Hello,

We supply robots to research groups, teaching labs and exhibition builders. They load their own software and fit the robots into their own set-ups. They keep asking us for a small humanoid that walks on two legs, kneels to pick things off the floor and is pleasant to stand beside. We expect to take 100 a year.

It will work indoors on level floors, at 10 to 30 °C, often among children. Standing, it should stay under 1.25 m high whatever its head and face are doing, and under 500 mm wide with its arms hanging. It may weigh up to 25 kg. Each hand must hold 0.7 kg with the arm stretched forward, and reach at least 400 mm from shoulder to fingertip. The fingertips must not pinch harder than 15 N, and the joints should give way when somebody pushes them. People should be able to tell from its face whether it is listening or puzzled.

Our motion software drives 29 axes, so please use exactly that many. We need 3 hours on a charge, mostly standing and talking with short walks. Our charging stations take 46.8 V lithium-ion packs (54.6 V full), and one person should be able to swap the pack with one hand tool. No circuit may exceed 60 V DC. A stop button must cut the power to every motor while the computer keeps running, and one failed contact must not defeat it. We also need an RJ45 socket for a wired network.

As we understand it, you have a general prototype and small-series shop with machining, sheet metal, welding and plastics printing. You also have outside suppliers for castings, mouldings, rubber, gears, motors, finishing and electronics.

Please tell us what you would propose.

Kind regards

## Design

## What the body has to carry

I size everything for the 25 kg limit, which is 245 N. The hard cases are rising from a squat, standing on one leg, standing on the toes of one foot, and holding 0.7 kg at arm's length. The grip point lies 419 mm from the shoulder.

## Spending 29 axes

The waist takes one, the neck two, the brows two, the arms six each, the grippers one each and the legs five each. The face speaks through two brows and a ring of lights.

| Choice | Taken | Alternative | Why it loses |
|---|---|---|---|
| Leg | five axes | six, with ankle roll | needs two more axes, so the brows would go |
| Drive place | on each joint's axis | belt down to the ankle | 30 N m at a pulley radius of 30 mm pulls 1,000 N |
| Gearing | 20:1 | 100:1 strain wave | the same rotor's inertia feels 25 times larger, so the joint won't yield to a hand |
| Planetary type | stepped planets | plain planets | 20:1 in a 49.5 mm ring needs a 2.6 mm sun; stepped planets allow 7 mm |
| Covers | printed | injection moulded | dozens of moulds for 100 sets a year |

## One actuator in four sizes

Twenty-one joints share one design: frameless motor, stepped planetary gear, crossed roller output bearing, and a driver board in the back. Two magnets geared 19:20 give the joint's angle over a whole turn at power-up. Large units (84 mm) drive hip pitch, hip roll and knee. Stout ones (68 mm) drive waist, thigh twist and ankle, where body weight bends the bearing. Medium ones (60 mm) drive the arm down to the elbow, and small ones (50 mm) the forearm twist. Neck, wrists and grippers use six bought bus servos, and the brows two micro servos.

Joint torque is motor torque × 20 × 0.9. Link masses are estimates.

| Axis | Worst case | Needs, N m | Rated / peak |
|---|---|---|---|
| Knee | squat on two legs, 0.2 m lever | 24.5 | 18 / 50 |
| Hip pitch | 12 kg upper body level, 0.3 m, two hips | 18 | 18 / 50 |
| Hip roll | one leg: (16.4 kg × 0.099 m + free leg 4.3 kg × 0.198 m) × 9.81 | 24 | 18 / 40 |
| Thigh twist | pivoting on one sole, friction 0.7 | 8 | 10.8 / 17 |
| Ankle | on the toes: 245 N × 0.104 m | 25.5 | 10.8 / 30.6 |
| Waist | 0.45 kg m² with the arms forward, at 40 rad/s² | 18 | 10.8 / 25 |
| Shoulder pitch, roll | 2.9 from the load, 3.8 from the arm | 6.7 | 8.6 / 24.7 and 17 |
| Elbow, arm twist | load at 0.234 m, plus forearm | 2.6 | 4 and 8.6 / 4 and 12 |
| Forearm twist | load beside the axis, wrist bent | 0.8 | 1.8 / 5 |
| Wrist | load at 0.11 m, plus hand | 0.9 | 1 / 3 |
| Gripper | 6.9 N held between two liners, 70 mm out, friction 0.25 | 1 | 1 / 1.2 |
| Neck pitch | 1 kg head, 40 mm forward | 0.4 | 1 / 3 |

Squats, toe stands and one-leg stands exceed the rated torque, so they last seconds.

## Links that fit inside the skin

The links are the skeleton, and the covers carry body load only when the robot kneels. At 50 N m the thigh link's 46 × 8 mm foot sees 50,000 / 491 mm³ = 102 MPa, clear of its screw holes. 7075 yields near 500 MPa.

The foot hangs on one upright, 50 wide and 6.5 thick at its thinnest. With the body on the sole's far edge, 245 N × 65 mm / 352 mm³ = 45 MPa. Stiffness decides here: the cover beside the ankle has only 1.2 mm of gap, and I estimate 0.54 mm of movement, still to be tested. At the hip, a bracket and a thin cheek hold the roll drive at both ends. The bracket's corner sweeps a radius of 40.8 mm inside the hip skirt, so the skirt's hole has 41.5; at 40.7 it would rub.

## Making 100 sets a year

| Pieces | Material | Process |
|---|---|---|
| Actuator housings, end bells | aluminium 6061 | turned, drilled in jigs |
| Flanges, rotor hubs, spacers | aluminium 7075 | turned |
| Limb links, torso side plates | aluminium 7075 | milled |
| Decks, pelvis frame, hip plates, handle | aluminium 6061 | milled |
| Hip cheeks, sole plates | aluminium 7075 | laser cut |
| Bulkhead, head frame, actuator rear covers | aluminium 5052 | laser cut; the first two bent |
| Covers, caps, neck and wrist parts, jaws, battery case | PA12 | nylon powder printing, painted |
| Seam rings | acetal | turned |
| Soles, jaw liners | rubber | pressed |
| Light guide | tinted resin | printed |

Milling asks for rounded inside corners, so the links' profiles have them. Printing needs no draft, so bosses, clips and snap barbs are part of the covers. Most covers have 2 mm walls. Printed holes stray, so the wrist yoke's dowel holes get 0.35 mm of play.

## Energy, heat and the stop

The charging stations fix 13 cells in series. One string of 5 Ah cells holds 234 Wh, which allows 78 W on average over 3 hours. The computer may take 40 W of that.

Braking joints feed energy back. A chopper starts at 57.8 V and burns 57.8² / 5.6 Ω = 597 W, held by a timer to 4 % of the time, or 24 W, in a 25 W resistor.

The stop button has two contacts. One opens the motor switch on the power board and the other a relay on the limb board. The computer's supply branches off ahead of both.

On the 5 V supply, which stays on, the brows' small servos would miss the stop. They hang on the neck servos' 12 V supply, which both channels cut, through a 5 V converter of their own on the head board. Stalled, the two take 2 × 0.6 A × 5 V / 0.9 / 12 V = 0.56 A. With the bus servos' 3 A that makes 3.56 A of the 5 A that the 12 V converter gives; its heat is to be tested at that load.

A fan rated at 8 l/s draws air in through the side grilles. It carries off 60 W for a 6 K rise, before grille losses.

## Cables past turning joints

One trunk runs down each limb, with connectors at shoulder and elbow or at hip and knee. The outside loops are at least 290 mm at the shoulder, 187 at the elbow and 235 at the hip, where the worst poses need 267, 176 and 212. At the knee the cable rolls in a bend inside the inner cap.

## Building and opening it

Each actuator is built and run in on the bench. Then come pelvis, torso, head, arms and legs. The pelvis frame's front and rear walls are one part, turned round. Its 7 mm driver holes lie opposite its 3.4 mm screw holes, so a driver reaches through the rear wall to the front cover's screws. This cover goes on before the hip drives, because the left one ends 1 mm from the axis of one screw and blocks the driver; to take the cover off again, that drive has to come out first. Most cover screws enter from behind, and snap-on caps hide the joint screws at shoulder, elbow, gripper, knee and ankle. The pack slides in from the back and is held by two M3 screws.

## Check against the brief

- Height (under 1,250 mm): met, 1,066 mm, and about 1,130 with the brows raised and the head tilted back.
- Width (under 500 mm): met, about 440 mm with the arms 5° out, which the controller keeps.
- Mass: budget 22.8 kg. The sum of the pieces comes nearer 24.4 before the knee sleeves, joint stops, pads and guards, so the budget is missed. That leaves 0.6 kg under the 25 kg limit for them; it has to be weighed with them, and lightened if it is over the limit.
- Reach (at least 400 mm): met, 450 mm.
- 0.7 kg held forward: met on the arm joints' rated torque, except at the wrist: 0.9 of 1 N m on estimated masses isn't shown until a hand is weighed. The grip depends on the liners' friction and is to be tested.
- Pinch: met at the fingertip, 1.2 N m / 0.101 m = 12 N. Within 80 mm of the pivot it passes 15 N; whether the limit holds there has to be asked.
- Yielding joints, readable face, pleasant to stand beside: to be tested.
- 29 axes: met.
- 3 hours: to be tested. It leaves 38 W for everything but the computer.
- Charging voltage (13 × 4.2 V = 54.6 V), pack swap (two screws, one hex key), RJ45: met. The pack's plug is dead until its enable pins are joined, so the buyer must say whether the stations' plug fits and joins them.
- 60 V: to be tested, because the chopper's average power is limited. What holds the voltage once its timer shuts it off has to be worked out.
- Stop: met for all 29 axes by two separate channels; both are tested on every robot.
- 10 to 30 °C: to be tested. I estimate 139 °C in one converter chip with a 150 °C limit.
- Walking and kneeling: standing and walking free of a safety line are missed, because a stop would drop the robot. The buyer must say whether the sites can hang one; if not, the legs need brakes, and a gait that stays balanced when they lock. The ranges allow both without the knee sleeves; gait, and kneeling with the sleeves on, to be tested. Kneeling upright, the fingertips stay 622 − 450 = 172 mm above the floor, so the lean for picking things up, and its balance, must be worked out.
- 100 a year: the processes suit it; not costed.

Trade-offs I accept, except where a change is named:

- There are no brakes, so the robot must kneel before switch-off, and the stop button lets a standing robot fall. It must stand and walk only on an overhead safety line that pays out as it kneels and locks in a fall, hooked to the handle. The line comes with each robot. I take its jerk as six times the weight, 1,470 N. On the handle's bar, 88 mm long and 13 × 12 mm with round edges, that makes 1,470 N × 88 mm / 4 / 285 mm³ = 113 MPa. Printed nylon breaks near 48 MPa, so the handle is aluminium 6061, which yields near 270. The bar pulls 105 mm behind the deck's side screws: 1,470 N × 105 mm / 2 / 38 mm + 1,470 N / 6 = 2,280 N on the rear M3 of each side, so these screws and the deck have to be calculated first. Line, handle and deck have to pass a drop test.
- Without ankle roll the feet can't follow a side slope.
- Joint ranges are held by the controller, not by hard stops. Unpowered, a joint can turn on until its cable tears, so stops must still be designed.
- Overlapping lips and bearing shields are the only seals.
- The folds at knee and elbow can still pinch, limited only by torque. The elbow's driver caps it at 4 N m, because the cable loop and the turning forearm leave no place for a sleeve. That leaves 4 N m / 0.04 m = 100 N on a finger near the fold, to be measured; the actuator's full 24.7 N m would press with 620 N. Even the 2.6 N m that the load needs makes 65 N, so a padded edge there has to be designed, and guards for the folds at hip and armpit. At the knee a safe fold is missed: a padded stretch sleeve must fill it between calf and thigh. The sleeve's shape and fastening have to be worked out, and how much bend it costs when kneeling has to be tested.

I haven't yet drawn the knee sleeves, the joint stops, the elbow's padded edge and the guards at hip and armpit into the model that follows. I won't release it until they are in, and until they, the safety line with its handle and deck, the elbow's limit and the brows' stop are tested.

design.py (build123d, millimetres) builds the pieces and their assembly, and ends with product, the parts list, where each made piece names the folder of its shop programs. Its other words: bodies: what moves as one, the first standing still; joins: how the copies of a body hold; joints: a tree, each at 0 in the pose drawn; couples: gears, screws, belts and cables; cables: drawn only; order: each copy with the way it comes from, and how far; show: about six seconds of the product at work; yearly: how many are made in a year; spec: the ratings, loads, sizes and flows of such a product; drives: what moves each axis; tools: tool points with their payload; balances: it walks, flies, swims or balances. Part 1 of 5:

FILE: design.py
"""A child-sized biped with 29 axes. It faces -y, and its left side is +x.

Limb pieces are drawn for the left side, about their link's joint, as they hang when the robot stands."""
import functools
import math
from bisect import bisect
from collections import defaultdict
from itertools import accumulate
from types import SimpleNamespace

from build123d import *


# ---------------------------------------------------------------- skeleton
KNEELING_HEIGHT = 359.3  # floor to waist
PELVIS_YAW = -8
WAIST_Y = 8  # the waist axis lies this far behind the torso's middle
NECK_Y, NECK_Z = -15, 350  # neck pitch axis, in the torso
SHOULDER_X, SHOULDER_Z = 154, 263
UPPER_ARM, FOREARM, PALM, FINGER = 185, 124, 40, 101
HIP_CANT = 25  # the hip pitch axis points outward and down
HIP_FACE = Vector(60, 0, -73)  # where it leaves the pelvis
HIP = Vector(99, 0, -135)  # hip roll centre
HIP_AXIS = Vector(math.cos(math.radians(HIP_CANT)), 0, -math.sin(math.radians(HIP_CANT)))
THIGH, KNEE_SET_BACK, SHIN, ANKLE_HEIGHT = 215, 21, 226, 75
BROW = Vector(89, -51, 48.5)  # brow axis, in the head

# Ranges from standing with hanging arms
RANGES = {
    "waist": (-60, 60), "neck yaw": (-80, 80), "neck pitch": (-30, 30), "brow": (0, 90),
    "shoulder pitch": (-60, 170), "shoulder roll": (-10, 140), "arm twist": (-90, 90), "elbow": (0, 125),
    "forearm twist": (-90, 90), "wrist": (-60, 60), "gripper": (0, 70),
    "hip pitch": (-40, 120), "hip roll": (-20, 60), "thigh twist": (-45, 45), "knee": (0, 150), "ankle": (-50, 50),
}
POSE = {
    "waist": 8, "neck yaw": -1, "neck pitch": -2, "brow": (5, 3),
    "shoulder pitch": (-2, 20), "shoulder roll": (21, 42), "arm twist": (21, 28), "elbow": (64, 71),
    "forearm twist": (2, -10), "wrist": (-2, 3), "gripper": (0, 2),
    "hip pitch": (40.5, 42.5), "hip roll": (23, 2), "thigh twist": (-14, -19), "knee": (142.5, 146.5), "ankle": (45, 45),
}

# ---------------------------------------------------------------- actuators
# Four sizes of one design. The axis is z, the housing's front face lies on z = 0, and depths run back from it.
# bearing: bore, outside, width; gears: pitch circles of sun, large planet, small planet, ring; motor: outside, air gap circle, bore
# torque: rated and peak, at the motor; amps: peak in a phase; lead: outside of a motor lead
SQUARE = range(45, 360, 90)
LARGE = SimpleNamespace(
    name="Large", d=84, length=54, boss=64, proud=6, bearing=(50, 66, 8), ring_d=70, key_depth=15.5, hexagon=17,
    gears=(7, 31, 11.5, 49.5), gear_depths=(10.7, 13, 19.5, 23.3), motor=(74, 54, 42), stack=12, winding=4.5, stack_depth=28.5, lead=2.3, lead_hole=5.5,
    screw=4, front_circle=75, front_angles=range(30, 360, 60), rear_angles=SQUARE,
    flange_screw=4, flange_circle=38, flange_angles=range(30, 360, 60), dowel=4, dowel_angles=(0,), carrier_screw=(4, 12),
    torque=(1.0, 2.8), amps=16, grams=dict(stack=125, windings=95, rotor=85, outer=45, inner=35, ring=95, carrier=105, sun=2.7),
)
STOUT = SimpleNamespace(  # where the body's weight bends the joint: waist, thigh twist and ankle
    name="Stout", d=68, length=56, boss=53, proud=6, bearing=(30, 55, 10), ring_d=56, key_depth=17.5, hexagon=12,
    gears=(5.6, 24.8, 9.2, 39.6), gear_depths=(12.3, 14, 21, 25.3), motor=(58, 43, 33), stack=12, winding=4, stack_depth=30.5, lead=1.7, lead_hole=4,
    screw=3, front_circle=61.5, front_angles=[22.5 + 45 * k for k in range(8)], rear_angles=[a + turn for turn in (0, 180) for a in (50, 75, 105, 130)],
    flange_screw=4, flange_circle=22, flange_angles=SQUARE, dowel=3, dowel_angles=(0, 180), carrier_screw=(4, 12),
    torque=(0.6, 1.7), amps=11, grams=dict(stack=72, windings=60, rotor=58, outer=70, inner=50, ring=70, carrier=65, sun=2.6),
)
MEDIUM = SimpleNamespace(
    name="Medium", d=60, length=56, boss=40, proud=6, bearing=(25, 41, 8), ring_d=46.8, key_depth=15.5, hexagon=10,
    gears=(4.6, 20.4, 7.6, 32.6), gear_depths=(10.5, 12.5, 18, 21.3), motor=(50, 35, 26), stack=16, winding=4, stack_depth=26.5, lead=1.7, lead_hole=4,
    screw=3, front_circle=52, front_angles=SQUARE, rear_angles=SQUARE,
    flange_screw=3, flange_circle=18, flange_angles=SQUARE, dowel=3, dowel_angles=(0, 180), carrier_screw=(4, 12),
    torque=(0.48, 1.37), amps=8, grams=dict(stack=79, windings=47, rotor=56, outer=29, inner=21, ring=40, carrier=40, sun=2.4),
)
SMALL = SimpleNamespace(
    name="Small", d=50, length=44.5, boss=34, proud=4, bearing=(20, 36, 8), ring_d=37, key_depth=13.5, hexagon=7,
    gears=(3.7, 16.3, 6.1, 26.1), gear_depths=(10.4, 12, 16, 18.8), motor=(40, 27, 20), stack=8, winding=3.5, stack_depth=23.5, lead=1.2, lead_hole=3,
    screw=None, front_angles=(), rear_angles=SQUARE,
    flange_screw=2.5, flange_circle=14, flange_angles=SQUARE, dowel=2, dowel_angles=(0,), carrier_screw=(3, 10),
    torque=(0.1, 0.28), amps=1.4, grams=dict(stack=28, windings=28, rotor=19, outer=24, inner=16, ring=22, carrier=20, sun=1.3),
)
RATIO, EFFICIENCY, MOTOR_RPM = 20, 0.9, 2500
SUN_TEETH, PLANET_ROOM = 14, 0.5  # the housing's bore widens by this much round the large planets' teeth
# A driver draws no more than its plug bears, 300 W. With the copper's loss, a large joint gives its peak torque from rest to 100 degrees
# a second, 30 N m at 370 and its rated torque at 650.
SUPPLY_AMPS = 6.5
TORQUE_CAPS = {"waist": 25, "shoulder roll": 17, "arm twist": 12, "elbow": 4, "hip roll": 40, "thigh twist": 17, "gripper": 1.2}  # set in the drivers; 12 N at the fingertip
LIP = 1.2  # in front of the output bearing
BOSS_HEIGHT = 2  # pilot on the front face
PILOT = 1  # the flange enters its link this far
MOUNT = 4  # plates that carry a housing
FIT = 0.04  # play of a pilot
BOND = 0.06  # play of a bonded seat
SLIDE = 0.02  # play of the bearings' rings and the encoder pinion's stem, which get retaining compound
NIP = 0.04  # the spacer is this much too long, so that the link clamps the inner ring
TIGHT = 0.02  # interference of the carrier's hexagon; the sun gear's knurl has twice as much
FLANGE_WEB, HEXAGON_ROOM, HEAD_SET_BACK = 3.5, 0.8, 0.2  # the web under the carrier's screw, the gap behind it, and how far the head lies in
LEAD_IN = 0.3  # chamfer of the links' pilot bores
FRONT_TAP, FLANGE_TAP, REAR_TAP = 7.2, {2.5: 8.5, 3: 8.5, 4: 9.5}, 8.2  # depths of thread; the flanges' by their screws
BELL_FLOOR, BELL_STEP, BOARD_SEAT = 8.5, 6.5, 5  # from the rear face
BELL_RECESS, INSULATOR = (26, 7), 0.3  # room for the parts under the driver board: across, and from the rear face; the pad under its rim
REAR_SCREW, REAR_COVER = 2.5, 1
REAR_BAND = 10.6  # the housing keeps its full diameter this far from its rim, past the points of the rear screws' holes
HEAD_NOTCH = (6, 1.6)  # width and depth; the elbow's end bell turns past a cable's channel, so its screws are sunk
REAR_DOWEL, REAR_DOWEL_ANGLES, REAR_DOWEL_OUT = (2.5, 14), (0, 180), 3  # through housing and end bell, into a link that holds them by the back
CABLE_SLOT = (6, 4)  # width and depth of two slots in the end bell's rim
# The encoder's second magnet turns 19 times for 20 of the rotor, so the two angles together tell the joint's over a whole turn.
VERNIER, VERNIER_SPAN, VERNIER_WIDTH, VERNIER_DEPTHS = (19, 20), 7.8, 9.6, (7, 9.7)  # teeth; centres; its case, and where this lies from the rear face
MAGNET, PINION_STEM = (4, 2), (1.5, 4)
# Each wheel is a cup of soft steel round its magnet. A sensor has 52 mT from its own and 0.5 from the other: half a degree of the 9 allowed.
MAGNET_FACE, MAGNET_CUP, MAGNET_SEAT = 6.6, 5.6, 0.4  # from the rear face; the cup's bore; depth of the seat in its floor
SIDE_SCREW_DEPTH = 14  # a tapped hole in the housing's side takes a drum cover
RING_KEY = (4, 10)  # the set screw that keys the ring gear
ROTOR_BEARING = (8, 16, 5)  # 688
DRIVER_D, DRIVER_CIRCLE, DRIVER_FLAT, BOARD = 39, 32, 15, 1.2

# Boxed bus servo with a horn on each face, axis z
SERVO_FRONT, SERVO_BACK, SERVO_WIDTH, SERVO_HEIGHT = 11, 26.5, 26, 34
HORN_D, HORN_FACE, HORN_CIRCLE = 20, 20, 14
SERVO_HOLES = [(-22.5, -9), (-22.5, 9)]

ALUMINIUM, STRONG_ALUMINIUM = "aluminium 6061-T6", "aluminium 7075-T6"
PITCH = {2: 0.4, 2.5: 0.45, 3: 0.5, 4: 0.7}
CLEARANCE = {2: 2.4, 2.5: 2.9, 3: 3.4, 4: 4.5}
SUNK_HEAD = {2: 4.5, 2.5: 5.6, 3: 6.7, 4: 9.0}

# ---------------------------------------------------------------- skin
# Rows are (z, x0, x1, y0, y1, fullness); a fullness of 2 is an ellipse, 6 nearly square.
WALL = 2
SEAM = 0.2  # each half stands back this far from a parting
GAP = 0.6  # between covers that move
# A cap that hides screws is prised off over a ramp; the others have square ledges, and come off with their covers.
BARB, FINGER_BARB, BARB_ARC, BARB_ANGLES = 0.6, 0.5, 16, (0, 96, -96, 180)


def centred(rows):
    return [(z, -w, w, y0, y1, n) for z, w, y0, y1, n in rows]


TORSO_ROWS = centred([(0, 86, -57, 70, 2.8), (26, 94, -63, 72, 3.1), (56, 101, -68, 74, 3.4), (100, 105, -72, 76, 3.6), (160, 108, -74, 77, 3.6),
                      (225, 106, -72, 76, 3.6), (265, 102, -67, 72, 3.7), (304, 97, -58, 64, 3.7)])
PANEL_R, PANEL_LOW, PANEL_HIGH, PANEL_BACK = 36, 72, 263, 88  # the side panels' oval, and x of their inner edge
PANEL_CROWN = [(34, 104), (74, 108), (160, 113), (225, 110), (263, 107), (301, 105)]  # z, x
GRILLE_LOW, GRILLE_HIGH, GRILLE_RADII = 77, 160, (5, 11, 17, 23)
UPPER_GROOVE = [(-46, 306), (-47, 275), (-45, 240), (-33, 207), (-5, 180), (40, 165), (110, 157)]  # x, z
LOWER_GROOVE = [(-110, 156), (-60, 156), (-22, 152), (10, 140), (29, 114), (37, 70), (40, 6)]
RIBS, RIB_PITCH, RIB_LOW = 21, 5, 12
PODS, REAR_STUD = [((80, -16, 302.2), 22), ((92.2, -16, 23), 110)], ((80, 17, 302.6), 20)  # place, and lean from upright
# Each range sensor looks out of its pod's nose: the upper pair ahead and 30 degrees outward, the lower pair ahead and 30 degrees down
POD_TURN, POD_RISE = 28, 15  # about the pod's stem, and away from the cover
PANEL_RIM, PANEL_PIPING = 5, 4  # a line inside each side panel's edge, and one round it

PELVIS_ROWS = centred([(-3, 73, -38, 38, 2.1), (-18, 80, -49, 49, 2.2), (-40, 84, -58, 58, 2.9), (-62, 86, -61, 61, 4.4), (-118, 86, -61, 61, 5)])
BAND_ROWS = centred([(-50, 68, -60, 60, 2.5), (-25, 69, -61.5, 61.5, 2.4), (-2, 67, -61, 61, 2.1)])
BAND_EDGE = [(-72, -1), (-56, -22), (-30, -36), (0, -40), (30, -36), (56, -22), (72, -1)]  # x, z
SKIRT_ROWS = [(0.2, -56, 56, -47, 48, 2.8), (8, -56, 56, -46.5, 47, 2.8), (14.8, -55.5, 55.5, -46, 46.5, 2.8)]  # along the hip pitch axis

HEAD_FACE, HEAD_JOINT = -77, 6  # y of the front rim, and of the rear cover's seam
HEAD_SECTIONS = [(-77, 196, -7.5, 58, 19), (-72, 199, -9, 59, 20), (-55, 200, -10, 59.5, 20), (-20, 200, -9.5, 59.5, 20), (6, 197, -6, 57, 21)]  # y, width, z0, z1, corner
HEAD_REAR_SECTIONS = [(6.2, 197, -6, 57, 21), (18, 188, -3, 54, 21), (29, 152, 1, 49, 19), (36, 96, 8, 40, 13)]
EYE_X, EYE_Z, EYE_D = 60, 26.5, 19
FACE_W, FACE_H, FACE_R, FACE_RIM = 184, 53, 14, 3
SPEAKER_AT = (64, -42)
NECK_D, NECK_LOW, NECK_HIGH = 63, -51, -8  # from the pitch axis

SHOULDER_R, SHOULDER_HALF, SHOULDER_CAP = 35.5, 28.5, 41
UPPER_ARM_ROWS = centred([(-113.3, 33, -33.5, 33.5, 2.1), (-104, 34.5, -35.5, 35.5, 2.2), (-85, 35, -37, 37, 2.4), (-60, 35.2, -38, 38, 2.6), (-30, 35.8, -38, 38, 2.8), (-4, 36.2, -38, 38, 2.8)])
ARM_RING = (64, 66.4, 71.5)  # outside, and its ends above the elbow
ELBOW_R, ELBOW_HALF, ELBOW_CAP_R, ELBOW_SEAT, ELBOW_BASE = 34, 27, 26, 39, -39.4
ELBOW_FORK_ROWS = centred([(-35.5, 41, -35.5, 35.5, 5.5), (4, 41, -35.5, 35.5, 5.5), (22, 39.5, -35, 35, 4.4), (42, 35.5, -33.5, 33.5, 2.8), (66, 32.5, -32.5, 32.5, 2.1)])
FOREARM_R, FOREARM_TOP, FOREARM_SEAM = 29.5, -46, -92
FOREARM_RING = (54, -45.8, -39.9)
PALM_HALF, JAW_HALF, JAW_CAP_R = 19.5, 28.5, 19
JAW_ROWS = [(z, x - 60, x, -w, w, 7) for z, x, w in [(-FINGER, 7.5, 21), (-85, 20.5, 23), (-64, 29.5, 25), (-48, 32, 26.5), (-34, 31, 27.5), (-16, 27, 28.5)]]  # from the gripper axis
JAW_FACE = [(2.5, -FINGER), (13, -83), (19, -63), (21, -47), (7, -29)]  # x, z
LINER_FACE = [(0.2, -FINGER), (6, -84), (11, -63), (11.5, -50), (14, -47), (10.5, -45), (1.5, -33)]

HIP_DRUM_R, HIP_DRUM_HALF = 52, 31
THIGH_ROWS = centred([(-151, 42, -49, 48, 2.6), (-115, 44, -54, 53, 2.9), (-60, 45, -56, 54, 3.1), (-4, 44, -56, 52, 3.3), (42, 44, -56, 52, 3.3)])
COLLAR_ROWS = centred([(8, 27.5, -24, 28.5, 3.6), (46, 27.5, -27, 28.5, 3.5), (60, 27, -28, 28, 2.6), (71, 27, -27, 27, 2.05)])
KNEE_R, KNEE_INNER, KNEE_OUTER, KNEE_CAP = 48, -24, 28, 46
SHIN_ROWS = centred([(-215, 35, -26, 24, 6), (-188, 35, -27, 42, 6), (-165, 35, -27, 51, 6), (-140, 35, -26, 43, 6), (-105, 35, -25, 24, 6), (-75, 35, -24, 16, 6), (-38, 35, -24, 16, 6)])
CALF_SEAM = [(0, -30), (2, -63), (11, -92), (28, -143), (22, -185), (0, -226), (0, -280)]  # y, z
ANKLE_R, ANKLE_HALF, ANKLE_CHEEK, ANKLE_CAP = 44.5, 23.5, 32, 42
SOLE = 12
FOOT_ROWS = [(-104, -37, 37, -92, -38, 3), (-70, -39, 39, -92, -31, 3.4), (-42, -39, 39, -92, -20, 4), (0, -38, 38, -92, -20, 4.5), (52, -37, 37, -92, -28, 4)]  # y, x0, x1, z0, z1
INSTEP = [(-32, 0), (-32, -39, 8), (-81, -46, 12), (-90, 0)]  # y, z
FOOT_POSTS, INSTEP_POSTS = [(28, -62), (27, 30)], [(-10, -68), (10, -68)]

# ---------------------------------------------------------------- frames under the covers
SIDE_X, SIDE_PLATE, SIDE_PAD = 96, 4, 6  # the torso's side plates, which are thicker under the shoulder
DECK, LOWER_DECK, UPPER_DECK = 6, 55, 224
DECK_GRIPS = {LOWER_DECK: SIDE_PLATE, UPPER_DECK: SIDE_PAD}
DECK_BACKS = {LOWER_DECK: 46, UPPER_DECK: 58}  # y of their rear edges
DECK_SCREWS, BACK_SCREWS = (-19, 0, 19), (-64, 64)
BULKHEAD_Y, BULKHEAD_HALF, BULKHEAD_LIP, SHEET, BEND_R = -16, 75, -34, 2, 2
BULKHEAD_SCREWS = [(x, -27.5) for x in (-62, 62)]
COMPUTER_Z, COMPUTER_HOLES = 142, [(x, z) for x in (-60, 60) for z in (-46, 46)]
STANDOFF, STANDOFF_D = 8, 4.2
POWER_BOARD, POWER_AT = (96, 64), (-24, 172)  # size; x, z of its middle
CONTROL_BOARD, CONTROL_AT = (44, 64), (50, 172)
LIMB_BOARD, LIMB_AT = (132, 52), Pos(0, 30, 128)  # it lies on the battery bay
BOARD_INSET, PCB = 4.5, 1.6
# Where the sockets stand on the three boards, and how high their plugs end. Only sockets that may be swapped are alike.
POWER_JACKS = {"battery": (-42, 9), "first stop": (-31, 27.5), "control board": (-31, 20.5), "head": (-13, 27), "computer": (13, 27), "fan": (26, 27.5), "switched": (-5, -25)}
LIMB_JACKS = {"supply": (-32, 17), "right leg": (-45, 0), "right arm": (-24, 0), "waist": (-6.5, 0), "neck": (8, 0), "left arm": (24, 0), "left leg": (45, 0),
              "resistor": (59, 8), "second stop": (-46, 21), "buses": (43, -21)}
CONTROL_JACKS = {"power board": (17.5, 10), "computer USB": (0, 27), "limb board": (0, -27),
                 "left upper sensor": (-17.5, -10), "left lower sensor": (-17.5, -19), "right upper sensor": (17.5, -10), "right lower sensor": (17.5, -19)}
PLUG_HEIGHTS = {"battery": 11, "switched": 11, "supply": 11, "computer": 10, "head": 9, "waist": 9, "left arm": 9, "right arm": 9, "left leg": 12, "right leg": 12, "resistor": 10}
LEG_AMPS, ARM_AMPS = 15, 6.3  # fuses on the limb board; the waist has an arm's
PACK_HALF, PACK_LOW, PACK_HIGH, PACK_FRONT, PACK_BACK = 78, 73, 118.5, -10, 63
PACK_SCREWS, PACK_PLUG, PACK_LOCKS = [(x, 111) for x in (-71.5, 71.5)], (70, 106), (-30, 30)
CELL_D, CELL_LENGTH, CELL_PITCH = 21, 70, 21.5
CELL_ROOM = 0.5  # the lid is hollowed over the cell block, which is bonded in the case
BAY_FEET = [(x, y) for x in (-44, 44) for y in (-2, 32)]
CHEST_POSTS = [(x, z) for x in (-70, 70) for z in (130, 212)]
HANDLE_HALF, HANDLE_HEIGHT, HANDLE_REACH = 56, 12, 112
HANDLE_SCREWS = [(x, y) for x in (-44, 44) for y in (40, 52)]
STOP_AT, SWITCH_AT, SOCKET_AT = (-58, 162), (55, 35), (-55, 35)  # x, z on the back, clear of a hand in the handle
FAN, FAN_THICK, FAN_HOLES, FAN_Y, FAN_Z = 60, 10, 50, 67, 186  # y of its outer face
RESISTOR_Z, RESISTOR_HOLES, RESISTOR_EAR = 204, [(-9.15, -9.9), (9.15, 9.9)], 2  # a 25 W aluminium-housed resistor
NECK_SERVO_Z, NECK_FEET = 279, [(x, y) for x in (-22, 22) for y in (-22, 8)]
NECK_PORT, HEAD_PORT, NECK_CABLE = (44, 14, 304), (47, -8, -9.8), 11  # where the neck cable passes the covers
ARM_PORT, LEG_PORT = (78, 208), (12.5, -52)  # x, z of the holes in the back
LIMB_GROMMET, NECK_GROMMET, GROMMET_WALL = (8, 16, 20), (12, 16, 20), 1.5  # bore, hole, flange; they are slit, and go in after the plugs have passed
PANEL_SCREWS = (110, 205)
HEAD_FRAME_Y, CAMERA_SCREWS, FACE_POSTS = -20, [(-34, 37.5), (34, 37.5)], [(x, z) for x in (-30, 30) for z in (8.5, 44.5)]
HEAD_BOARD, HEAD_BOARD_Y, LENS_D = (176, 48), -67.5, 18
HEAD_TIES = [(x, 48, HEAD_FRAME_Y, HEAD_FRAME_Y + SHEET, 2.9, 13) for x in (-48, 48)]
PELVIS_WALL, PELVIS_TOP, PELVIS_HALF = (43.5, 50.5), (-14, -6), 28
PELVIS_EARS = [(y, z) for y in (-47, 47) for z in (-8, 14)]  # in the hip plate
HIP_PLATE = 9  # from the pelvis' side face
SKIRT_SCREWS, BAND_SCREWS = [(-47, 3), (47, 3)], [(0, -37), (0, 37)]
PELVIS_POSTS, PELVIS_SCREWS = [(-8, -65), (8, -73)], [(-30, -56), (30, -56)]
PELVIS_WINDOW, PELVIS_WINDOW_Z = (39, 28), -44  # the legs' trunks run straight through it to their grommets
ARM_TIES = [(x, -43, -28.5, -16, 2.9, 22) for x in (-8, 8)]
FORK_TIES = [(x, 59, -14, 14, 2.9, 38) for x in (-19, 19)]
ELBOW_BAR, ELBOW_FILLET = 14, 1  # half the width of the elbow link's bar
ELBOW_CUP, ELBOW_CUP_END = [(18.5, -37), (25.5, -25), (28.5, -15), (25, -13)], 17  # y, z of one half; x where it begins
ELBOW_RING, ELBOW_LOBE = (23, 27), 40  # x of its ring's faces; the ring is wider for so many degrees each side of the bar
ELBOW_TIES = [(x, -34, -ELBOW_BAR, ELBOW_BAR, 2.9, 38) for x in (-12, 12)]
THIGH_LINK, SHIN_BAR = (-41.5, -31.5), (-32, -15, 9)  # y of the upright's faces; x0, x1 and half the depth of the bar
THIGH_POSTS, THIGH_POST_DEPTH = [(-9, -60), (9, -60)], 12.7  # x, z of the front cover's screws, which pass through the upright
THIGH_LUG, THIGH_SCREWS = (36, 35), (-12, 12)  # width and y of a flat behind the link's foot; x of the rear cover's screws in it
THIGH_SADDLE, THIGH_LIP = -128, (-126, -42)  # z of the covers' lower ribs, and of the ends of the lip behind their seam
SHIN_TIES = [(-23.5, z, -SHIN_BAR[2], SHIN_BAR[2], 2.9, 32) for z in (-122, -160)]
SOLE_PLATE, FOOT_SCREWS = 4, [(x, y) for x in (-16, 2) for y in (-14, 14)]


# ================================================================ plain solids and features
X, Y, Z = Vector(1, 0, 0), Vector(0, 1, 0), Vector(0, 0, 1)
UPRIGHT = Plane(origin=(0, 0, 0), x_dir=Z, z_dir=Y)  # rows that run along z
LENGTHWISE = Plane(origin=(0, 0, 0), x_dir=Y, z_dir=Z)  # rows that run along y
FAR = 400
TIE_SEAT = 3  # plastic under a cover screw's head


def seat(at, way, x=None):
    """A place whose z points along way."""
    return Plane(origin=at, z_dir=way, x_dir=x).location


def around(diameter, angles, z=0):
    return [Rot(0, 0, a) * Pos(diameter / 2, 0, z) for a in angles]


def rod(d, a, b):
    a, b = Vector(a), Vector(b)
    return Solid.make_cylinder(d / 2, (b - a).length, Plane(origin=a, z_dir=b - a))


def disc(d, z0, z1):
    return rod(d, (0, 0, z0), (0, 0, z1))


def barrel(r, axis, a, b, at=(0, 0, 0)):
    return rod(2 * r, Vector(at) + axis * a, Vector(at) + axis * b)


def block(x0, x1, y0, y1, z0, z1):
    (x0, x1), (y0, y1), (z0, z1) = sorted((x0, x1)), sorted((y0, y1)), sorted((z0, z1))
    return Solid.make_box(x1 - x0, y1 - y0, z1 - z0, Plane(origin=(x0, y0, z0)))


def outline(points):
    """A face through corners (u, v), or (u, v, radius) where they are rounded."""
    face = Face(Wire.make_polygon([p[:2] for p in points]))
    for p in points:
        if len(p) > 2:
            face = face.fillet_2d(p[2], [face.vertices().sort_by_distance((*p[:2], 0))[0]])
    return face


def rounded_face(w, h, r, at=(0, 0)):
    return outline([(at[0] + i * w / 2, at[1] + j * h / 2, r) for i, j in ((-1, -1), (1, -1), (1, 1), (-1, 1))])


def sector(r0, r1, start, end):
    """Part of a ring about x, drawn as (y, z), between two angles from below."""
    ends = [Vector(0, -r).rotate(Axis.Z, a) for r, a in ((r0, start), (r1, start), (r1, end), (r0, end))]
    arcs = [Edge.make_three_point_arc(p, Vector(0, -r).rotate(Axis.Z, (start + end) / 2), q) for r, p, q in ((r1, ends[1], ends[2]), (r0, ends[3], ends[0]))]
    return Face(Wire([Edge.make_line(*ends[:2]), arcs[0], Edge.make_line(*ends[2:]), arcs[1]]))


def prism(face, axis, a, b):
    """A face drawn as (y, z), (x, z) or (x, y), pushed from a to b along X, Y or Z."""
    plane = Plane.YZ if axis is X else Plane.XZ if axis is Y else Plane.XY
    return Solid.extrude(Pos(axis * a) * (plane * face), axis * (b - a))


def turned(profile, axis=Z):
    """The solid of a profile (radius, height) about an axis through the origin."""
    solid = Solid.revolve(Plane.XZ * outline(profile), 360, Axis.Z)
    return solid if axis is Z else seat((0, 0, 0), axis) * solid


def lathe(profile):
    """Revolves a profile (radius, z) in the part that is being built."""
    revolve(Plane.XZ * outline(profile), Axis.Z)


def cut(*solids):
    add(list(solids), mode=Mode.SUBTRACT)


def join(*solids):
    add(list(solids))


def keep(solid):
    add(solid, mode=Mode.INTERSECT)


def round_hollows(radius):
    """Rounds the inside corners of the sketch that is being drawn, for the mill."""
    face = faces()[0]
    probes = [Vector(0.2, 0).rotate(Axis.Z, a) for a in range(4, 360, 15)]
    fillet([v for v in vertices() if sum(face.is_inside(Vector(v) + p) for p in probes) > 12], radius)


def common(a, b):
    return Compound(a.intersect(b).solids())


def drilled(d, depth):
    """Holes run down from z = 0. This one ends in the drill's point."""
    return turned([(0, 0), (d / 2, 0), (d / 2, -depth), (0, -depth - 0.3 * d)])


def tapped(m, depth):
    core, floor = (m - PITCH[m]) / 2, -depth - 2 * PITCH[m]
    return turned([(0, 0), (m / 2, 0), (m / 2, -depth), (core, -depth), (core, floor), (0, floor - 0.6 * core)])


def sunk(m, depth, above=0):
    """For a countersunk screw; above is the room for its way in."""
    head, shank = SUNK_HEAD[m] / 2, CLEARANCE[m] / 2
    lead = [(0, above), (head, above)] if above else [(0, 0)]
    return turned([*lead, (head, 0), (shank, shank - head), (shank, -depth), (0, -depth)])


def clear(m, depth):
    return disc(CLEARANCE[m], -depth, 0)


def mirrored(make):
    with BuildPart() as piece:
        add(make().mirror(Plane.YZ))
    return piece.part


# ================================================================ sculpted bodies
def section(x, y0, y1, z0, z1, n):
    """A superellipse across X."""
    y, half, mid, edges = (y0 + y1) / 2, (y1 - y0) / 2, (z0 + z1) / 2, []
    for high in (z1 - mid, z0 - mid):
        turns = [k * math.pi / 400 for k in range(401)]
        rise = [abs(math.sin(t)) ** (2 / n) if 0 < k < 400 else 0 for k, t in enumerate(turns)]
        fine = [Vector(x, y + half * math.copysign(abs(math.cos(t)) ** (2 / n), math.cos(t)), mid + high * r) for t, r in zip(turns, rise)]
        run = [0, *accumulate((b - a).length for a, b in zip(fine, fine[1:]))]
        spots = [(bisect(run, s := run[-1] * k / 12) - 1, s) for k in range(1, 12)]
        points = [fine[0], *(fine[i] + (fine[i + 1] - fine[i]) * ((s - run[i]) / (run[i + 1] - run[i])) for i, s in spots), fine[-1]]
        ways = [Vector(0, 0, way * high).normalized() * (run[-1] / 12) for way in (1, -1)]
        edges.append(Edge.make_spline(points, ways, parameters=list(range(13)), scale=False))
    return Wire(edges)


def row_at(rows, x):
    """The row at x, on curves that pass through the given ones and never overshoot them."""
    steps = [b[0] - a[0] for a, b in zip(rows, rows[1:])]
    rates = [[(v - u) / h for u, v in zip(a, b)] for a, b, h in zip(rows, rows[1:], steps)]
    slopes = [rates[0], *([2 * p * q / (p + q) if p * q > 0 else 0 for p, q in zip(a, b)] for a, b in zip(rates, rates[1:])), rates[-1]]
    k = min(max(bisect([r[0] for r in rows], x) - 1, 0), len(steps) - 1)
    t, h = (x - rows[k][0]) / steps[k], steps[k]
    return [(1 + 2 * t) * (1 - t) ** 2 * a + t * (1 - t) ** 2 * h * p + t * t * (3 - 2 * t) * b + t * t * (t - 1) * h * q
            for a, b, p, q in zip(rows[k], rows[k + 1], slopes[k], slopes[k + 1])]


def closed(rows, root, depth, how):
    """Rows that close an end from root over depth: "flat" with a round edge, or a round-edged drum about the rows' "first" or "second" width."""
    out = []
    for angle in range(0, 85, 12):
        t, f = math.sin(math.radians(angle)), math.cos(math.radians(angle))
        x, y0, y1, z0, z1, n = row_at(rows, root + depth * t)
        y, z, full = (y0 + y1) / 2, (z0 + z1) / 2, (1 - t**n) ** (1 / n)
        fy, fz = {"first": (full, f), "second": (f, full), "flat": (1, 1)}[how]
        edge = abs(depth) * (1 - f) * (how == "flat")
        out.append((x, y + (y0 - y) * fy + edge, y + (y1 - y) * fy - edge, z + (z0 - z) * fz + edge, z + (z1 - z) * fz - edge, n))
    return out


def body(rows, wall=0.0, start=None, end=None, at=UPRIGHT, count=10):
    """A smooth solid through rising rows; with wall, the room inside it, which runs past an open end. start and end are (depth, how)."""
    def slope(k, i):
        a, b = rows[max(k - 1, 0)], rows[min(k + 1, len(rows) - 1)]
        return (b[i] - a[i]) / (b[0] - a[0])

    laid = [(r[0], *(r[i] + wall * math.hypot(1, slope(k, i)) * (1 if i % 2 else -1) for i in range(1, 5)), r[5]) for k, r in enumerate(rows)]
    low, high = rows[0][0] + (start[0] if start else -bool(wall)), rows[-1][0] - (end[0] if end else -bool(wall))
    runs = [[row_at(laid, low + (high - low) * k / (count - 1)) for k in range(count)]]
    runs = [closed(laid, low, wall - start[0], start[1])[::-1], *runs] if start else runs
    runs += [closed(laid, high, end[0] - wall, end[1])] if end else []
    lofts = [Solid.make_loft([at * section(*r) for r in run]) for run in runs]
    ends = [Face(at * section(*r)) for r in (runs[0][0], runs[-1][-1])]
    return Solid(Shell([f for solid in lofts for f in solid.faces() if f.geom_type != GeomType.PLANE] + ends))


def half(side):
    """All that lies before (-1) or behind (1) the covers' parting."""
    return block(-FAR, FAR, side * SEAM, side * FAR, -FAR, FAR)


def add_ties(side, ties, skin, heads=1):
    """Bosses from a cover's wall to the faces of the link between the halves. Each screw goes in through the half on the side heads and cuts its thread in the other."""
    bosses, holes = [], []
    for x, z, front, back, d, length in ties:
        face, at = front if side < 0 else back, (x, 0, z)
        bosses += common(barrel(1.55 * d, Y, face, side * FAR, at), skin).solids()
        if side == heads:
            holes += [barrel(d / 2 + 0.25, Y, face - side, face + 4 * side, at), barrel(1.1 * d, Y, face + TIE_SEAT * side, side * FAR, at)]
        else:
            holes.append(barrel(0.39 * d, Y, face - side, face + side * (length - TIE_SEAT - (back - front) + 0.7), at))
    join(*bosses)
    for hole in holes:
        cut(hole)


def tie_seats(ties, heads=1):
    return [seat((x, (back if heads > 0 else front) + heads * TIE_SEAT, z), Y * heads) for x, z, front, back, _, _ in ties]


def tie_holes(ties):
    return [barrel(CLEARANCE[3] / 2, Y, front - 1, back + 1, (x, 0, z)) for x, z, front, back, *_ in ties]


def cap_spigot(r, bore, z0, z1, axis):
    """What a cap snaps over: a ring of radius r from z0 to z1, with a groove at its root."""
    return turned([(bore, z0 - 2), (r + 1, z0 - 2), (r + 1, z0), (r - 0.8, z0), (r - 0.8, z0 + 2.4), (r, z0 + 2.4), (r, z1 - 0.6), (r - 0.6, z1), (bore, z1)], axis)


def add_barbs(r, ramp=False, angles=BARB_ANGLES):
    """Short barbs inside a cap's rim, for a spigot of radius r; a hand springs the rim over them."""
    ledge = [(r + 0.5, 2.6), (r - BARB, 1.75)] if ramp else [(r + 0.5, 2.25), (r - BARB, 2.25)]
    barb = Solid.revolve(Plane.XZ * outline([*ledge, (r - BARB, 1.5), (r + 0.1, 0.2), (r + 0.5, 0.2)]), BARB_ARC, Axis.Z)
    join(*[Rot(0, 0, a - BARB_ARC / 2) * barb for a in angles])


def on_back(rows, x, z, lift=0.0):
    """A place on the back of a sculpted body, looking out of it."""
    _, _, a, y0, y1, n = row_at(rows, z)
    b, u = (y1 - y0) / 2, abs(x / a)
    v = (1 - u**n) ** (1 / n)
    return seat((x, y1 - b + b * v, z), (math.copysign(u ** (n - 1) / a, x), v ** (n - 1) / b, 0)) * Pos(0, 0, lift)


def fit_grommet(place, size, depth=0.0):
    """A flat seat for a grommet, on a pad of that depth."""
    _, hole, flange = size
    if depth:
        join(place * disc(flange + 4, -depth, 0))
    cut(place * turned([(0, 1), (hole / 2, 1), (hole / 2, -GROMMET_WALL), (flange / 2 + 0.5, -GROMMET_WALL), (flange / 2 + 0.5, -7), (0, -7)]))


def face_groove(r, z):
    return [(r - 0.4, z), (r - 0.4, z - 0.4), (r + 0.4, z - 0.4), (r + 0.4, z)]


# ================================================================ outer bodies
@functools.cache
def torso_skin(inset=0.0):
    return body(TORSO_ROWS, inset, start=(18, "flat"), end=(24, "flat"))


def oval(r, low, high):
    with BuildSketch() as shape:
        with Locations((0, (low + high) / 2)):
            SlotCenterToCenter(high - low, 2 * r, rotation=90)
    return shape.face()


@functools.cache
def panel_skin(inset=0.0):
    """A side panel: an oval pad, crowned along its height, with a soft edge."""
    bend = Edge.make_spline([(x - inset, z) for z, x in PANEL_CROWN])
    ends = [bend @ 1, (80, PANEL_CROWN[-1][0]), (80, PANEL_CROWN[0][0]), bend @ 0]
    crown = prism(Face(Wire([bend, *Wire.make_polygon(ends, close=False).edges()])), Y, -50, 50)
    pad = common(prism(oval(PANEL_R - 0.4 - inset, PANEL_LOW, PANEL_HIGH), X, PANEL_BACK - inset, 120), crown).solid()
    return pad.fillet(4.5 - inset, [e for e in pad.edges() if e.bounding_box().min.X > 98 - inset])


@functools.cache
def pelvis_skin(inset=0.0):
    return body(PELVIS_ROWS[::-1], inset, start=(54, "first"), count=7)


def hip_plane(side=1, out=0.0):
    """The pelvis' side face, moved out along the hip pitch axis."""
    at, way = HIP_FACE + HIP_AXIS * out, HIP_AXIS
    return seat((side * at.X, 0, at.Z), (side * way.X, 0, way.Z), Y)


@functools.cache
def band_skin(inset=0.0):
    return body(BAND_ROWS, inset, count=5)


def head_loft(sections, inset):
    return Solid.make_loft([Pos(0, y, 0) * (Plane.XZ * rounded_face(w - 2 * inset, z1 - z0 - 2 * inset, r - inset, (0, (z0 + z1) / 2))).outer_wire() for y, w, z0, z1, r in sections])


@functools.cache
def head_skin(inset=0.0):
    return head_loft(HEAD_SECTIONS, inset)


@functools.cache
def upper_arm_skin(inset=0.0):
    return body(UPPER_ARM_ROWS, inset)


@functools.cache
def elbow_fork_skin(inset=0.0):
    return body(ELBOW_FORK_ROWS, inset, start=(35.5, "first"), count=7)


@functools.cache
def thigh_skin(inset=0.0):
    return body(THIGH_ROWS, inset, start=(24, "flat"), end=(45, "second"), count=7)


@functools.cache
def shin_skin(inset=0.0):
    return body(SHIN_ROWS, inset, count=12)


@functools.cache
def foot_skin(inset=0.0):
    return body(FOOT_ROWS, inset, start=(36, "second"), end=(30, "second"), at=LENGTHWISE, count=7)


# ================================================================ actuators
def bearing_end(a):
    return -LIP - a.bearing[2]


def hub_ends(a):
    return -a.gear_depths[3] - 0.7, BELL_FLOOR + 3 - a.length


def rear_circle(a):
    return (a.d + a.motor[0]) / 2


def lead_radius(a):
    return min((a.motor[0] + a.motor[1]) / 4 - 0.5, a.motor[0] / 2 - 3.5)


def side_hole(a, out=0.0):
    return seat((-a.d / 2 - out, 0, -SIDE_SCREW_DEPTH), -X)


def key_seat(a):
    return seat((a.d / 2 - 0.3, 0, -a.key_depth), X)


def rear_dowel_seats(a):
    """At their outer ends, looking back."""
    return [p * Rot(180, 0, 0) for p in around(rear_circle(a), REAR_DOWEL_ANGLES, -a.length - REAR_DOWEL_OUT)]


def housing_profile(a):
    r, end, seat_r, stator_r = a.d / 2, BELL_STEP - a.length, (a.bearing[1] + SLIDE) / 2, (a.motor[0] + BOND) / 2
    waist = [(r, -a.key_depth - 3.5), (r - 2.5, -a.key_depth - 3.5), (r - 2.5, end + REAR_BAND), (r, end + REAR_BAND)]
    room, ring_end = a.ring_d / 2 + PLANET_ROOM, -a.gear_depths[2]
    step = [(seat_r + 0.5, bearing_end(a) + 0.3)] * (a.ring_d - a.bearing[1] > 1)
    outside = [(a.boss / 2 - 0.4, BOSS_HEIGHT), (a.boss / 2, BOSS_HEIGHT - 0.4), (a.boss / 2, 0), (r - 0.5, 0), (r, -0.5), *waist, (r, end)]
    inside = [(stator_r + 0.5, end), (stator_r, end + 0.5), (stator_r, -a.stack_depth), (room, -a.stack_depth), (room, ring_end), (a.ring_d / 2, ring_end + PLANET_ROOM),
              (a.ring_d / 2, bearing_end(a) + 0.3), *step, (seat_r, bearing_end(a) + 0.8), (seat_r, -LIP), (seat_r - 2.75, -LIP), (seat_r - 2.75, BOSS_HEIGHT)]
    return outside + inside


def housing(a):
    with BuildPart() as piece:
        lathe(housing_profile(a))
        cut(*[Pos(0, 0, BELL_STEP - a.length) * Rot(180, 0, 0) * p * tapped(REAR_SCREW, REAR_TAP) for p in around(rear_circle(a), a.rear_angles)])
        cut(*[p * drilled(REAR_DOWEL[0], REAR_DOWEL[1] + 1) for p in rear_dowel_seats(a)])
        cut(key_seat(a) * disc(RING_KEY[0], -RING_KEY[1], 1))
        if a.screw:
            cut(*[p * tapped(a.screw, FRONT_TAP) for p in around(a.front_circle, a.front_angles)])
            cut(side_hole(a, 1) * disc(3, -10, 0))
    return piece.part


def flange_profile(a):
    r = (a.bearing[0] - SLIDE) / 2
    return [(0, a.proud), (r - 0.3, a.proud), (r, a.proud - 0.3), (r, bearing_end(a)), (r + 2.5, bearing_end(a)), (r + 2.5, -a.gear_depths[0]), (0, -a.gear_depths[0])]


def dowel_length(a):
    return 8 if a.dowel >= 3 else 6


def hexagon_floor(a):
    return a.proud - FLANGE_WEB


def carrier_screw_seat(a):
    return Pos(0, 0, a.proud - HEAD_SET_BACK)


def flange(a):
    """The carrier's hexagon drives it, and a screw draws the carrier against its back. The dowels clock the link, and take what torque the screws' grip leaves."""
    with BuildPart() as piece:
        lathe(flange_profile(a))
        with BuildSketch(Plane.XY.offset(hexagon_floor(a))):
            RegularPolygon(a.hexagon / 2, 6, major_radius=False)
        extrude(amount=-a.length, mode=Mode.SUBTRACT)
        cut(carrier_screw_seat(a) * sunk(a.carrier_screw[0], FLANGE_WEB, HEAD_SET_BACK))
        cut(*[p * tapped(a.flange_screw, FLANGE_TAP[a.flange_screw]) for p in around(a.flange_circle, a.flange_angles, a.proud)])
        cut(*[p * drilled(a.dowel, dowel_length(a) / 2 + 2) for p in around(a.flange_circle, a.dowel_angles, a.proud)])
    return piece.part


def spacer_profile(a):
    """The link clamps the output bearing's inner ring through it."""
    bore, r, face = (a.bearing[0] + FIT) / 2, a.bearing[0] / 2 + 2, a.proud - PILOT + NIP
    return [(bore, -LIP), (r, -LIP), (r, face), (bore, face)]


def spacer(a):
    with BuildPart() as piece:
        lathe(spacer_profile(a))
    return piece.part

def hub_profile(a):
    (front, rear), r, (_, outside, width) = hub_ends(a), (a.motor[2] - BOND) / 2, ROTOR_BEARING
    floor, outside = rear + 2 * width, outside + SLIDE
    return [(2, front), (r + 1.5, front), (r + 1.5, -a.stack_depth), (r, -a.stack_depth), (r, rear + 0.4), (r - 0.4, rear), (outside / 2 + 0.3, rear), (outside / 2, rear + 0.3),
            (outside / 2, floor), (outside / 2 - 1.2, floor), (outside / 2 - 1.2, floor + 0.5), (2, floor + 0.5)]


def hub(a):
    with BuildPart() as piece:
        lathe(hub_profile(a))
    return piece.part


def bell_profile(a):
    """The rotor runs on its spigot; the encoder's gearbox and the driver board lie in its back."""
    rear, end, r, pilot = hub_ends(a)[1], -a.length, (ROTOR_BEARING[0] - BOND / 2) / 2, a.motor[0] / 2
    tip, land, recess = rear + 2 * ROTOR_BEARING[2] - 0.2, end + BOARD_SEAT + INSULATOR, BELL_RECESS[0] / 2
    return [(2, tip), (r - 0.3, tip), (r, tip - 0.3), (r, rear), (5.2, rear), (5.2, rear - 0.8), (13.6, rear - 0.8), (13.6, end + BELL_FLOOR), (pilot - 0.4, end + BELL_FLOOR), (pilot, end + BELL_FLOOR - 0.4),
            (pilot, end + BELL_STEP), (a.d / 2, end + BELL_STEP), (a.d / 2, end + 0.4), (a.d / 2 - 0.4, end), (pilot, end), (pilot, land), (recess, land),
            (recess, end + BELL_RECESS[1]), (2, end + BELL_RECESS[1])]


def vernier_outline(grow=0.0):
    with BuildSketch() as shape:
        with Locations((-VERNIER_SPAN / 2, 0)):
            SlotCenterToCenter(VERNIER_SPAN, VERNIER_WIDTH + 2 * grow)
    return shape.face()


def bell(a, notched=False):
    with BuildPart() as piece:
        lathe(bell_profile(a))
        with Locations((0, 0, BELL_FLOOR - a.length)):
            with Locations(*around(rear_circle(a), a.rear_angles)):
                Hole(CLEARANCE[REAR_SCREW] / 2)
            with Locations(*around(rear_circle(a), REAR_DOWEL_ANGLES)):
                Hole((REAR_DOWEL[0] + 0.03) / 2)
            with Locations(*around(DRIVER_CIRCLE, (90, 270))):
                Hole(1)  # M2
            with Locations((-lead_radius(a), 0)):
                Hole(a.lead_hole / 2)  # the motor's three leads
        cut(prism(vernier_outline(BOND / 2), Z, -a.length, VERNIER_DEPTHS[1] - a.length))
        with BuildSketch(Plane.XY.offset(-a.length)):
            Rectangle(CABLE_SLOT[0], a.d + 2)
        extrude(amount=CABLE_SLOT[1], mode=Mode.SUBTRACT)
        if notched:
            with BuildSketch(Plane.XY.offset(-a.length)):
                with Locations(*around(rear_circle(a), a.rear_angles)):
                    Rectangle(2 * HEAD_NOTCH[0], HEAD_NOTCH[0])
            extrude(amount=HEAD_NOTCH[1], mode=Mode.SUBTRACT)
    return piece.part


PLUG_WINDOW = 30


def rear_cover(a):
    with BuildPart() as piece:
        with BuildSketch():
            Circle(a.d / 2)
            Circle(PLUG_WINDOW / 2, mode=Mode.SUBTRACT)
            with Locations(*around(rear_circle(a), a.rear_angles)):
                Circle(CLEARANCE[REAR_SCREW] / 2, mode=Mode.SUBTRACT)
        extrude(amount=REAR_COVER)
    return piece.part


def driver_outline():
    with BuildSketch() as shape:
        Circle(DRIVER_D / 2)
        with Locations((-DRIVER_FLAT, 0)):
            Rectangle(DRIVER_D, DRIVER_D, align=(Align.MAX, Align.CENTER), mode=Mode.SUBTRACT)
        with Locations(*around(DRIVER_CIRCLE, (90, 270))):
            Circle(1.1, mode=Mode.SUBTRACT)
    return shape.face()


def make_driver_board():
    with BuildPart() as piece:
        extrude(driver_outline(), BOARD, Z)
    return piece.part


def make_driver_insulator():
    """A thermal pad of glass-backed silicone: it keeps the board's copper off the end bell, and passes its heat on."""
    with BuildPart() as piece:
        with BuildSketch():
            add(driver_outline())
            Circle(BELL_RECESS[0] / 2 - 0.2, mode=Mode.SUBTRACT)
        extrude(amount=INSULATOR)
    return piece.part


def sleeve(bore, outside, z0, z1, edge=0.0):
    with BuildPart() as piece:
        lathe([(bore / 2, z0), (outside / 2, z0), (outside / 2, z1), (bore / 2, z1)])
        if edge:
            chamfer(piece.edges().filter_by(GeomType.CIRCLE), edge)
    return piece.part


def stator_stack(a):
    return sleeve(a.motor[1], a.motor[0], -a.stack_depth - a.stack, -a.stack_depth, 0.3)


def windings(a):
    """The end turns on both faces of the stack."""
    with BuildPart() as piece:
        for z in (-a.stack_depth, -a.stack_depth - a.stack - a.winding):
            add(sleeve(a.motor[1] + 1.5, a.ring_d - 1.5, z, z + a.winding))
    return piece.part


def stator(a):
    with BuildPart() as piece:
        add(stator_stack(a))
        add(windings(a))
    return piece.part


def rotor(a):
    return sleeve(a.motor[2], a.motor[1] - 1.2, -a.stack_depth - a.stack, -a.stack_depth, 0.3)


def roller_ring(a, outer):
    bore, outside, _ = a.bearing
    pitch = (bore + outside) / 2
    return sleeve(*((pitch + 0.1, outside) if outer else (bore, pitch - 0.1)), bearing_end(a), -LIP, 0.3)


def ring_gear(a):
    """Bonded and keyed; its collar holds the output bearing's outer ring. Teeth that mesh are drawn at their pitch circles"""
    collar, teeth, (_, plate, end, _) = a.bearing[1] / 2 - 2.5, a.gears[3] / 2 + 0.05, a.gear_depths
    with BuildPart() as piece:
        lathe([(collar, bearing_end(a)), ((a.ring_d - BOND) / 2, bearing_end(a)), ((a.ring_d - BOND) / 2, -end), (teeth, -end), (teeth, -plate - 0.3), (collar, -plate - 0.3)])
        cut(key_seat(a) * disc(RING_KEY[0] + 0.1, -RING_KEY[1], 0))
    return piece.part


def carrier(a):
    """With its three stepped planets. The large ones are drawn over their teeth, and cut back where they meet the sun."""
    (sun, large, small, _), (front, plate, step, end) = a.gears, a.gear_depths
    tip, top, (screw_d, screw_length) = large / 2 + sun / SUN_TEETH, hexagon_floor(a) - HEXAGON_ROOM, a.carrier_screw
    with BuildPart() as piece:
        add(disc(sun + large + small - 1, -plate, -front))
        with BuildSketch(Plane.XY.offset(-front)):
            RegularPolygon((a.hexagon + TIGHT) / 2, 6, major_radius=False)
        extrude(amount=front + top)
        cut(Pos(0, 0, top) * tapped(screw_d, screw_length - FLANGE_WEB))
        with PolarLocations((sun + large) / 2, 3):
            add(turned([(0, -plate), (small / 2 - 0.6, -plate), (small / 2 - 0.6, -plate - 0.3), (small / 2, -plate - 0.3), (small / 2, -step - 0.3), (tip, -step - 0.3), (tip, -end), (0, -end)]))
        cut(disc(sun, -end, -step))
    return piece.part


def sun_gear(a):
    """Its knurled shank is pressed into the hub, and its tail is bored for the encoder's pinion."""
    r, step, (front, rear) = a.gears[0] / 2 - 0.05, -a.gear_depths[2] - 0.3, hub_ends(a)
    floor, tail, (stem, depth) = rear + 2 * ROTOR_BEARING[2] + 0.5, VERNIER_DEPTHS[1] - 0.2 - a.length, PINION_STEM
    with BuildPart() as piece:
        lathe([(0, step), (r, step), (r, front), (2 + TIGHT, front), (2 + TIGHT, floor), (1.5, floor), (1.5, tail), (stem / 2, tail), (stem / 2, tail + depth + 0.5), (0, tail + depth + 0.5)])
    return piece.part


def encoder_gearbox():
    """The case with the second wheel and its magnet in it. z runs in from the actuator's rear face."""
    with BuildPart() as piece:
        with BuildSketch(Plane.XY.offset(VERNIER_DEPTHS[0])):
            add(vernier_outline())
            Circle(VERNIER_SPAN / 2, mode=Mode.SUBTRACT)
        extrude(amount=VERNIER_DEPTHS[1] - VERNIER_DEPTHS[0])
        with Locations((-VERNIER_SPAN, 0)):
            add(disc(MAGNET_CUP + 1.6, MAGNET_FACE, VERNIER_DEPTHS[0]))
        cut(Pos(-VERNIER_SPAN, 0) * sleeve(MAGNET[0], MAGNET_CUP, MAGNET_FACE, MAGNET_FACE + MAGNET[1] - MAGNET_SEAT))
    return piece.part


def encoder_pinion():
    """Its stem is bonded in the sun gear, and its cup centres and screens the rotor's magnet."""
    floor, back, (stem, depth) = MAGNET_FACE + MAGNET[1], VERNIER_DEPTHS[1] - 0.2, PINION_STEM
    r, nest, cup, stem = VERNIER_SPAN * VERNIER[0] / sum(VERNIER), (MAGNET[0] + BOND) / 2, MAGNET_CUP / 2, (stem - SLIDE) / 2
    with BuildPart() as piece:
        lathe([(0, floor), (nest, floor), (nest, floor - MAGNET_SEAT), (cup, floor - MAGNET_SEAT), (cup, MAGNET_FACE), (r, MAGNET_FACE), (r, back),
               (stem, back), (stem, back + depth - 0.2), (stem - 0.2, back + depth), (0, back + depth)])
    return piece.part


def rotor_bearing_ring(outer):
    bore, outside, width = ROTOR_BEARING
    return sleeve(*((10.8, outside) if outer else (bore, 10.6)), 0, width, 0.2)


# Where each actuator's front face lies about its joint, and whether its housing is on the link that moves.
MOUNTS = {
    "waist": (STOUT, seat((0, WAIST_Y, -1), -Z, Y), True),
    "shoulder pitch": (MEDIUM, seat((SIDE_X - SHOULDER_X, 0, 0), X, Y), False),
    "shoulder roll": (MEDIUM, seat((0, -24.5, 0), -Y, X), True),
    "arm twist": (MEDIUM, seat((0, 0, 69), -Z, X), False),
    "elbow": (MEDIUM, seat((23, 0, 0), X, Z), True),
    "forearm twist": (SMALL, seat((0, 0, -40), Z, X), True),
    "hip pitch": (LARGE, seat(HIP_FACE - HIP + HIP_AXIS * 9, HIP_AXIS, Y), False),
    "hip roll": (LARGE, seat((0, -26.5, 0), -Y, Z), False),
    "thigh twist": (STOUT, seat((0, 0, 77), -Z, Y), False),
    "knee": (LARGE, seat((-20, 0, 0), -X, Z), False),
    "ankle": (STOUT, seat((-19, 0, 0), -X, Z), False),
}


CASE_TURN = {"knee": Rot(0, 0, -60)}  # puts the drum's screw at the back


def drum_seat(joint):
    a, place, _ = MOUNTS[joint]
    return place * CASE_TURN.get(joint, Location()) * side_hole(a, DRUM_SCREW)


def mount(joint, shift=Location()):
    a, place, _ = MOUNTS[joint]
    return a, shift * place


def flange_seats(a, place, grip):
    return [place * p for p in around(a.flange_circle, a.flange_angles, a.proud - PILOT + grip)]


def front_seats(a, place):
    return [place * p for p in around(a.front_circle, a.front_angles, MOUNT)]


def rear_seats(a, place, grip=MOUNT):
    return [place * p * Rot(180, 0, 0) for p in around(rear_circle(a), a.rear_angles, -a.length - grip)]


def fit_flange(a, place, grip):
    """Pilot, countersunk holes and dowel holes in a link that an output flange carries."""
    face, r = a.proud - PILOT, (a.bearing[0] + FIT) / 2
    cut(place * turned([(0, face), (r + LEAD_IN, face), (r, face + LEAD_IN), (r, a.proud), (0, a.proud)]))
    cut(*[p * sunk(a.flange_screw, grip) for p in flange_seats(a, place, grip)])
    cut(*[place * p * disc(a.dowel + 0.03, face, face + grip) for p in around(a.flange_circle, a.dowel_angles)])


def fit_front(a, place):
    """Pilot bore and countersunk holes in a plate that carries a housing by its front face. The boss has the lead-in."""
    cut(place * disc(a.boss + FIT, 0, MOUNT))
    cut(*[p * sunk(a.screw, MOUNT) for p in front_seats(a, place)])


def fit_rear(a, place, plate=MOUNT, grip=MOUNT, play=0.03):
    """Window for the plug, and screw and dowel holes, in a plate that carries a housing by its back."""
    cut(place * disc(PLUG_WINDOW, -a.length - plate, -a.length))
    cut(*[p * clear(REAR_SCREW, grip) for p in rear_seats(a, place, grip)])
    cut(*[place * p * drilled(REAR_DOWEL[0] + play, REAR_DOWEL_OUT + 1) for p in around(rear_circle(a), REAR_DOWEL_ANGLES, -a.length)])
    if plate > grip:
        cut(*[p * disc(5.2, 0, plate - grip) for p in rear_seats(a, place, grip)])


DRUM_SCREW = 4.5  # the head of a drum cover's screw lies this far out from the housing


def fit_drum(joint, r):
    """A drum cover's boss and hole at the housing's side."""
    a, spot = MOUNTS[joint][0], drum_seat(joint)
    join(spot * disc(11, 0.05 - DRUM_SCREW, r - 1.2 - a.d / 2 - DRUM_SCREW))
    cut(spot * sunk(3, DRUM_SCREW, 15))


# ================================================================ other bought parts
def servo_case():
    with BuildPart() as piece:
        with BuildSketch():
            with Locations(((SERVO_FRONT - SERVO_BACK) / 2, 0)):
                RectangleRounded(SERVO_FRONT + SERVO_BACK, SERVO_WIDTH, 2)
        extrude(amount=SERVO_HEIGHT / 2, both=True)
        Hole(3.05)
        cut(*[turn * Pos(x, y, SERVO_HEIGHT / 2) * disc(2.5, -6, 0) for x, y in SERVO_HOLES for turn in (Location(), Rot(180, 0, 0))])
    return piece.part


def servo_output():
    face = SERVO_HEIGHT / 2 + 0.1
    with BuildPart() as piece:
        lathe([(0, HORN_FACE), (HORN_D / 2, HORN_FACE), (HORN_D / 2, face), (3, face), (3, -face), (HORN_D / 2, -face), (HORN_D / 2, -HORN_FACE), (0, -HORN_FACE)])
        with PolarLocations(HORN_CIRCLE / 2, 4, 45):
            Hole(1)
    return piece.part


HORN_GRIP = 2.5  # under the horn screws' heads


def horn_seats(place, grip=HORN_GRIP):
    return [place * p for p in around(HORN_CIRCLE, range(45, 360, 90), HORN_FACE + grip)]


def case_seats(place, grip):
    return [place * Pos(x, y, SERVO_HEIGHT / 2 + grip) for x, y in SERVO_HOLES]


def servo_pocket(place, z0, z1):
    return place * block(-SERVO_BACK - 0.2, SERVO_FRONT + 0.2, -SERVO_WIDTH / 2 - 0.2, SERVO_WIDTH / 2 + 0.2, z0, z1)


BROW_HUB, BROW_SERVO_TAB = 4, (-22, 10)  # half the hub's length; x and z of the servo's tab


def brow_servo_case():
    tab_x, tab_z = BROW_SERVO_TAB
    with BuildPart() as piece:
        with BuildSketch(Plane.XY.offset(BROW_HUB + 1)):
            Circle(4.5)
            Rectangle(18, 9, align=(Align.MAX, Align.CENTER))
        extrude(amount=17)
        add(block(tab_x - 4, -17, -4, 4, tab_z, tab_z + 1.5))
        cut(disc(4.1, 0, 11), Pos(tab_x, 0, 0) * disc(2.4, 0, 20))
    return piece.part


def brow_spline(length, d=4):
    return disc(d, -length, 10.9).cut(block(1.4, 3, -3, 3, -length, BROW_HUB))


def brow_servo_output():
    with BuildPart() as piece:
        add(brow_spline(2))
    return piece.part


def screw(head, d, length):
    r, tip = d / 2, 0.1 * d
    shank = [(r, tip - length), (r - tip, -length), (0, -length)]
    top = {"cap": d, "button": 0.55 * d, "sunk": 0, "tapping": 0.83 * d}[head]
    with BuildPart() as piece:
        if head == "cap":
            rim = {2: 1.9, 2.5: 2.25, 3: 2.75, 4: 3.5}[d]
            lathe([(0, top), (rim - tip, top), (rim, top - tip), (rim, 0), (r, 0), *shank])
        elif head == "button":
            lathe([(0, top), (0.4 * d, top), (0.8 * d, 0.35 * d), (0.94 * d, 0.1 * d), (0.94 * d, 0), (r, 0), *shank])
        elif head == "sunk":
            lathe([(0, 0), (SUNK_HEAD[d] / 2, 0), (r, r - SUNK_HEAD[d] / 2), *shank])
        else:
            lathe([(0, top), (0.62 * d, top), (0.95 * d, 0.48 * d), (0.95 * d, 0), (r, 0), (r, 0.8 * d - length), (0.1 * d, -length), (0, -length)])
        with BuildSketch(Plane.XY.offset(top)):
            if head == "tapping":
                Rectangle(d, 0.25 * d)
                Rectangle(0.25 * d, d)
            else:
                RegularPolygon((0.4 if head == "cap" else 0.31) * d, 6, major_radius=False)
        extrude(amount=-0.35 * d, mode=Mode.SUBTRACT)
    return piece.part
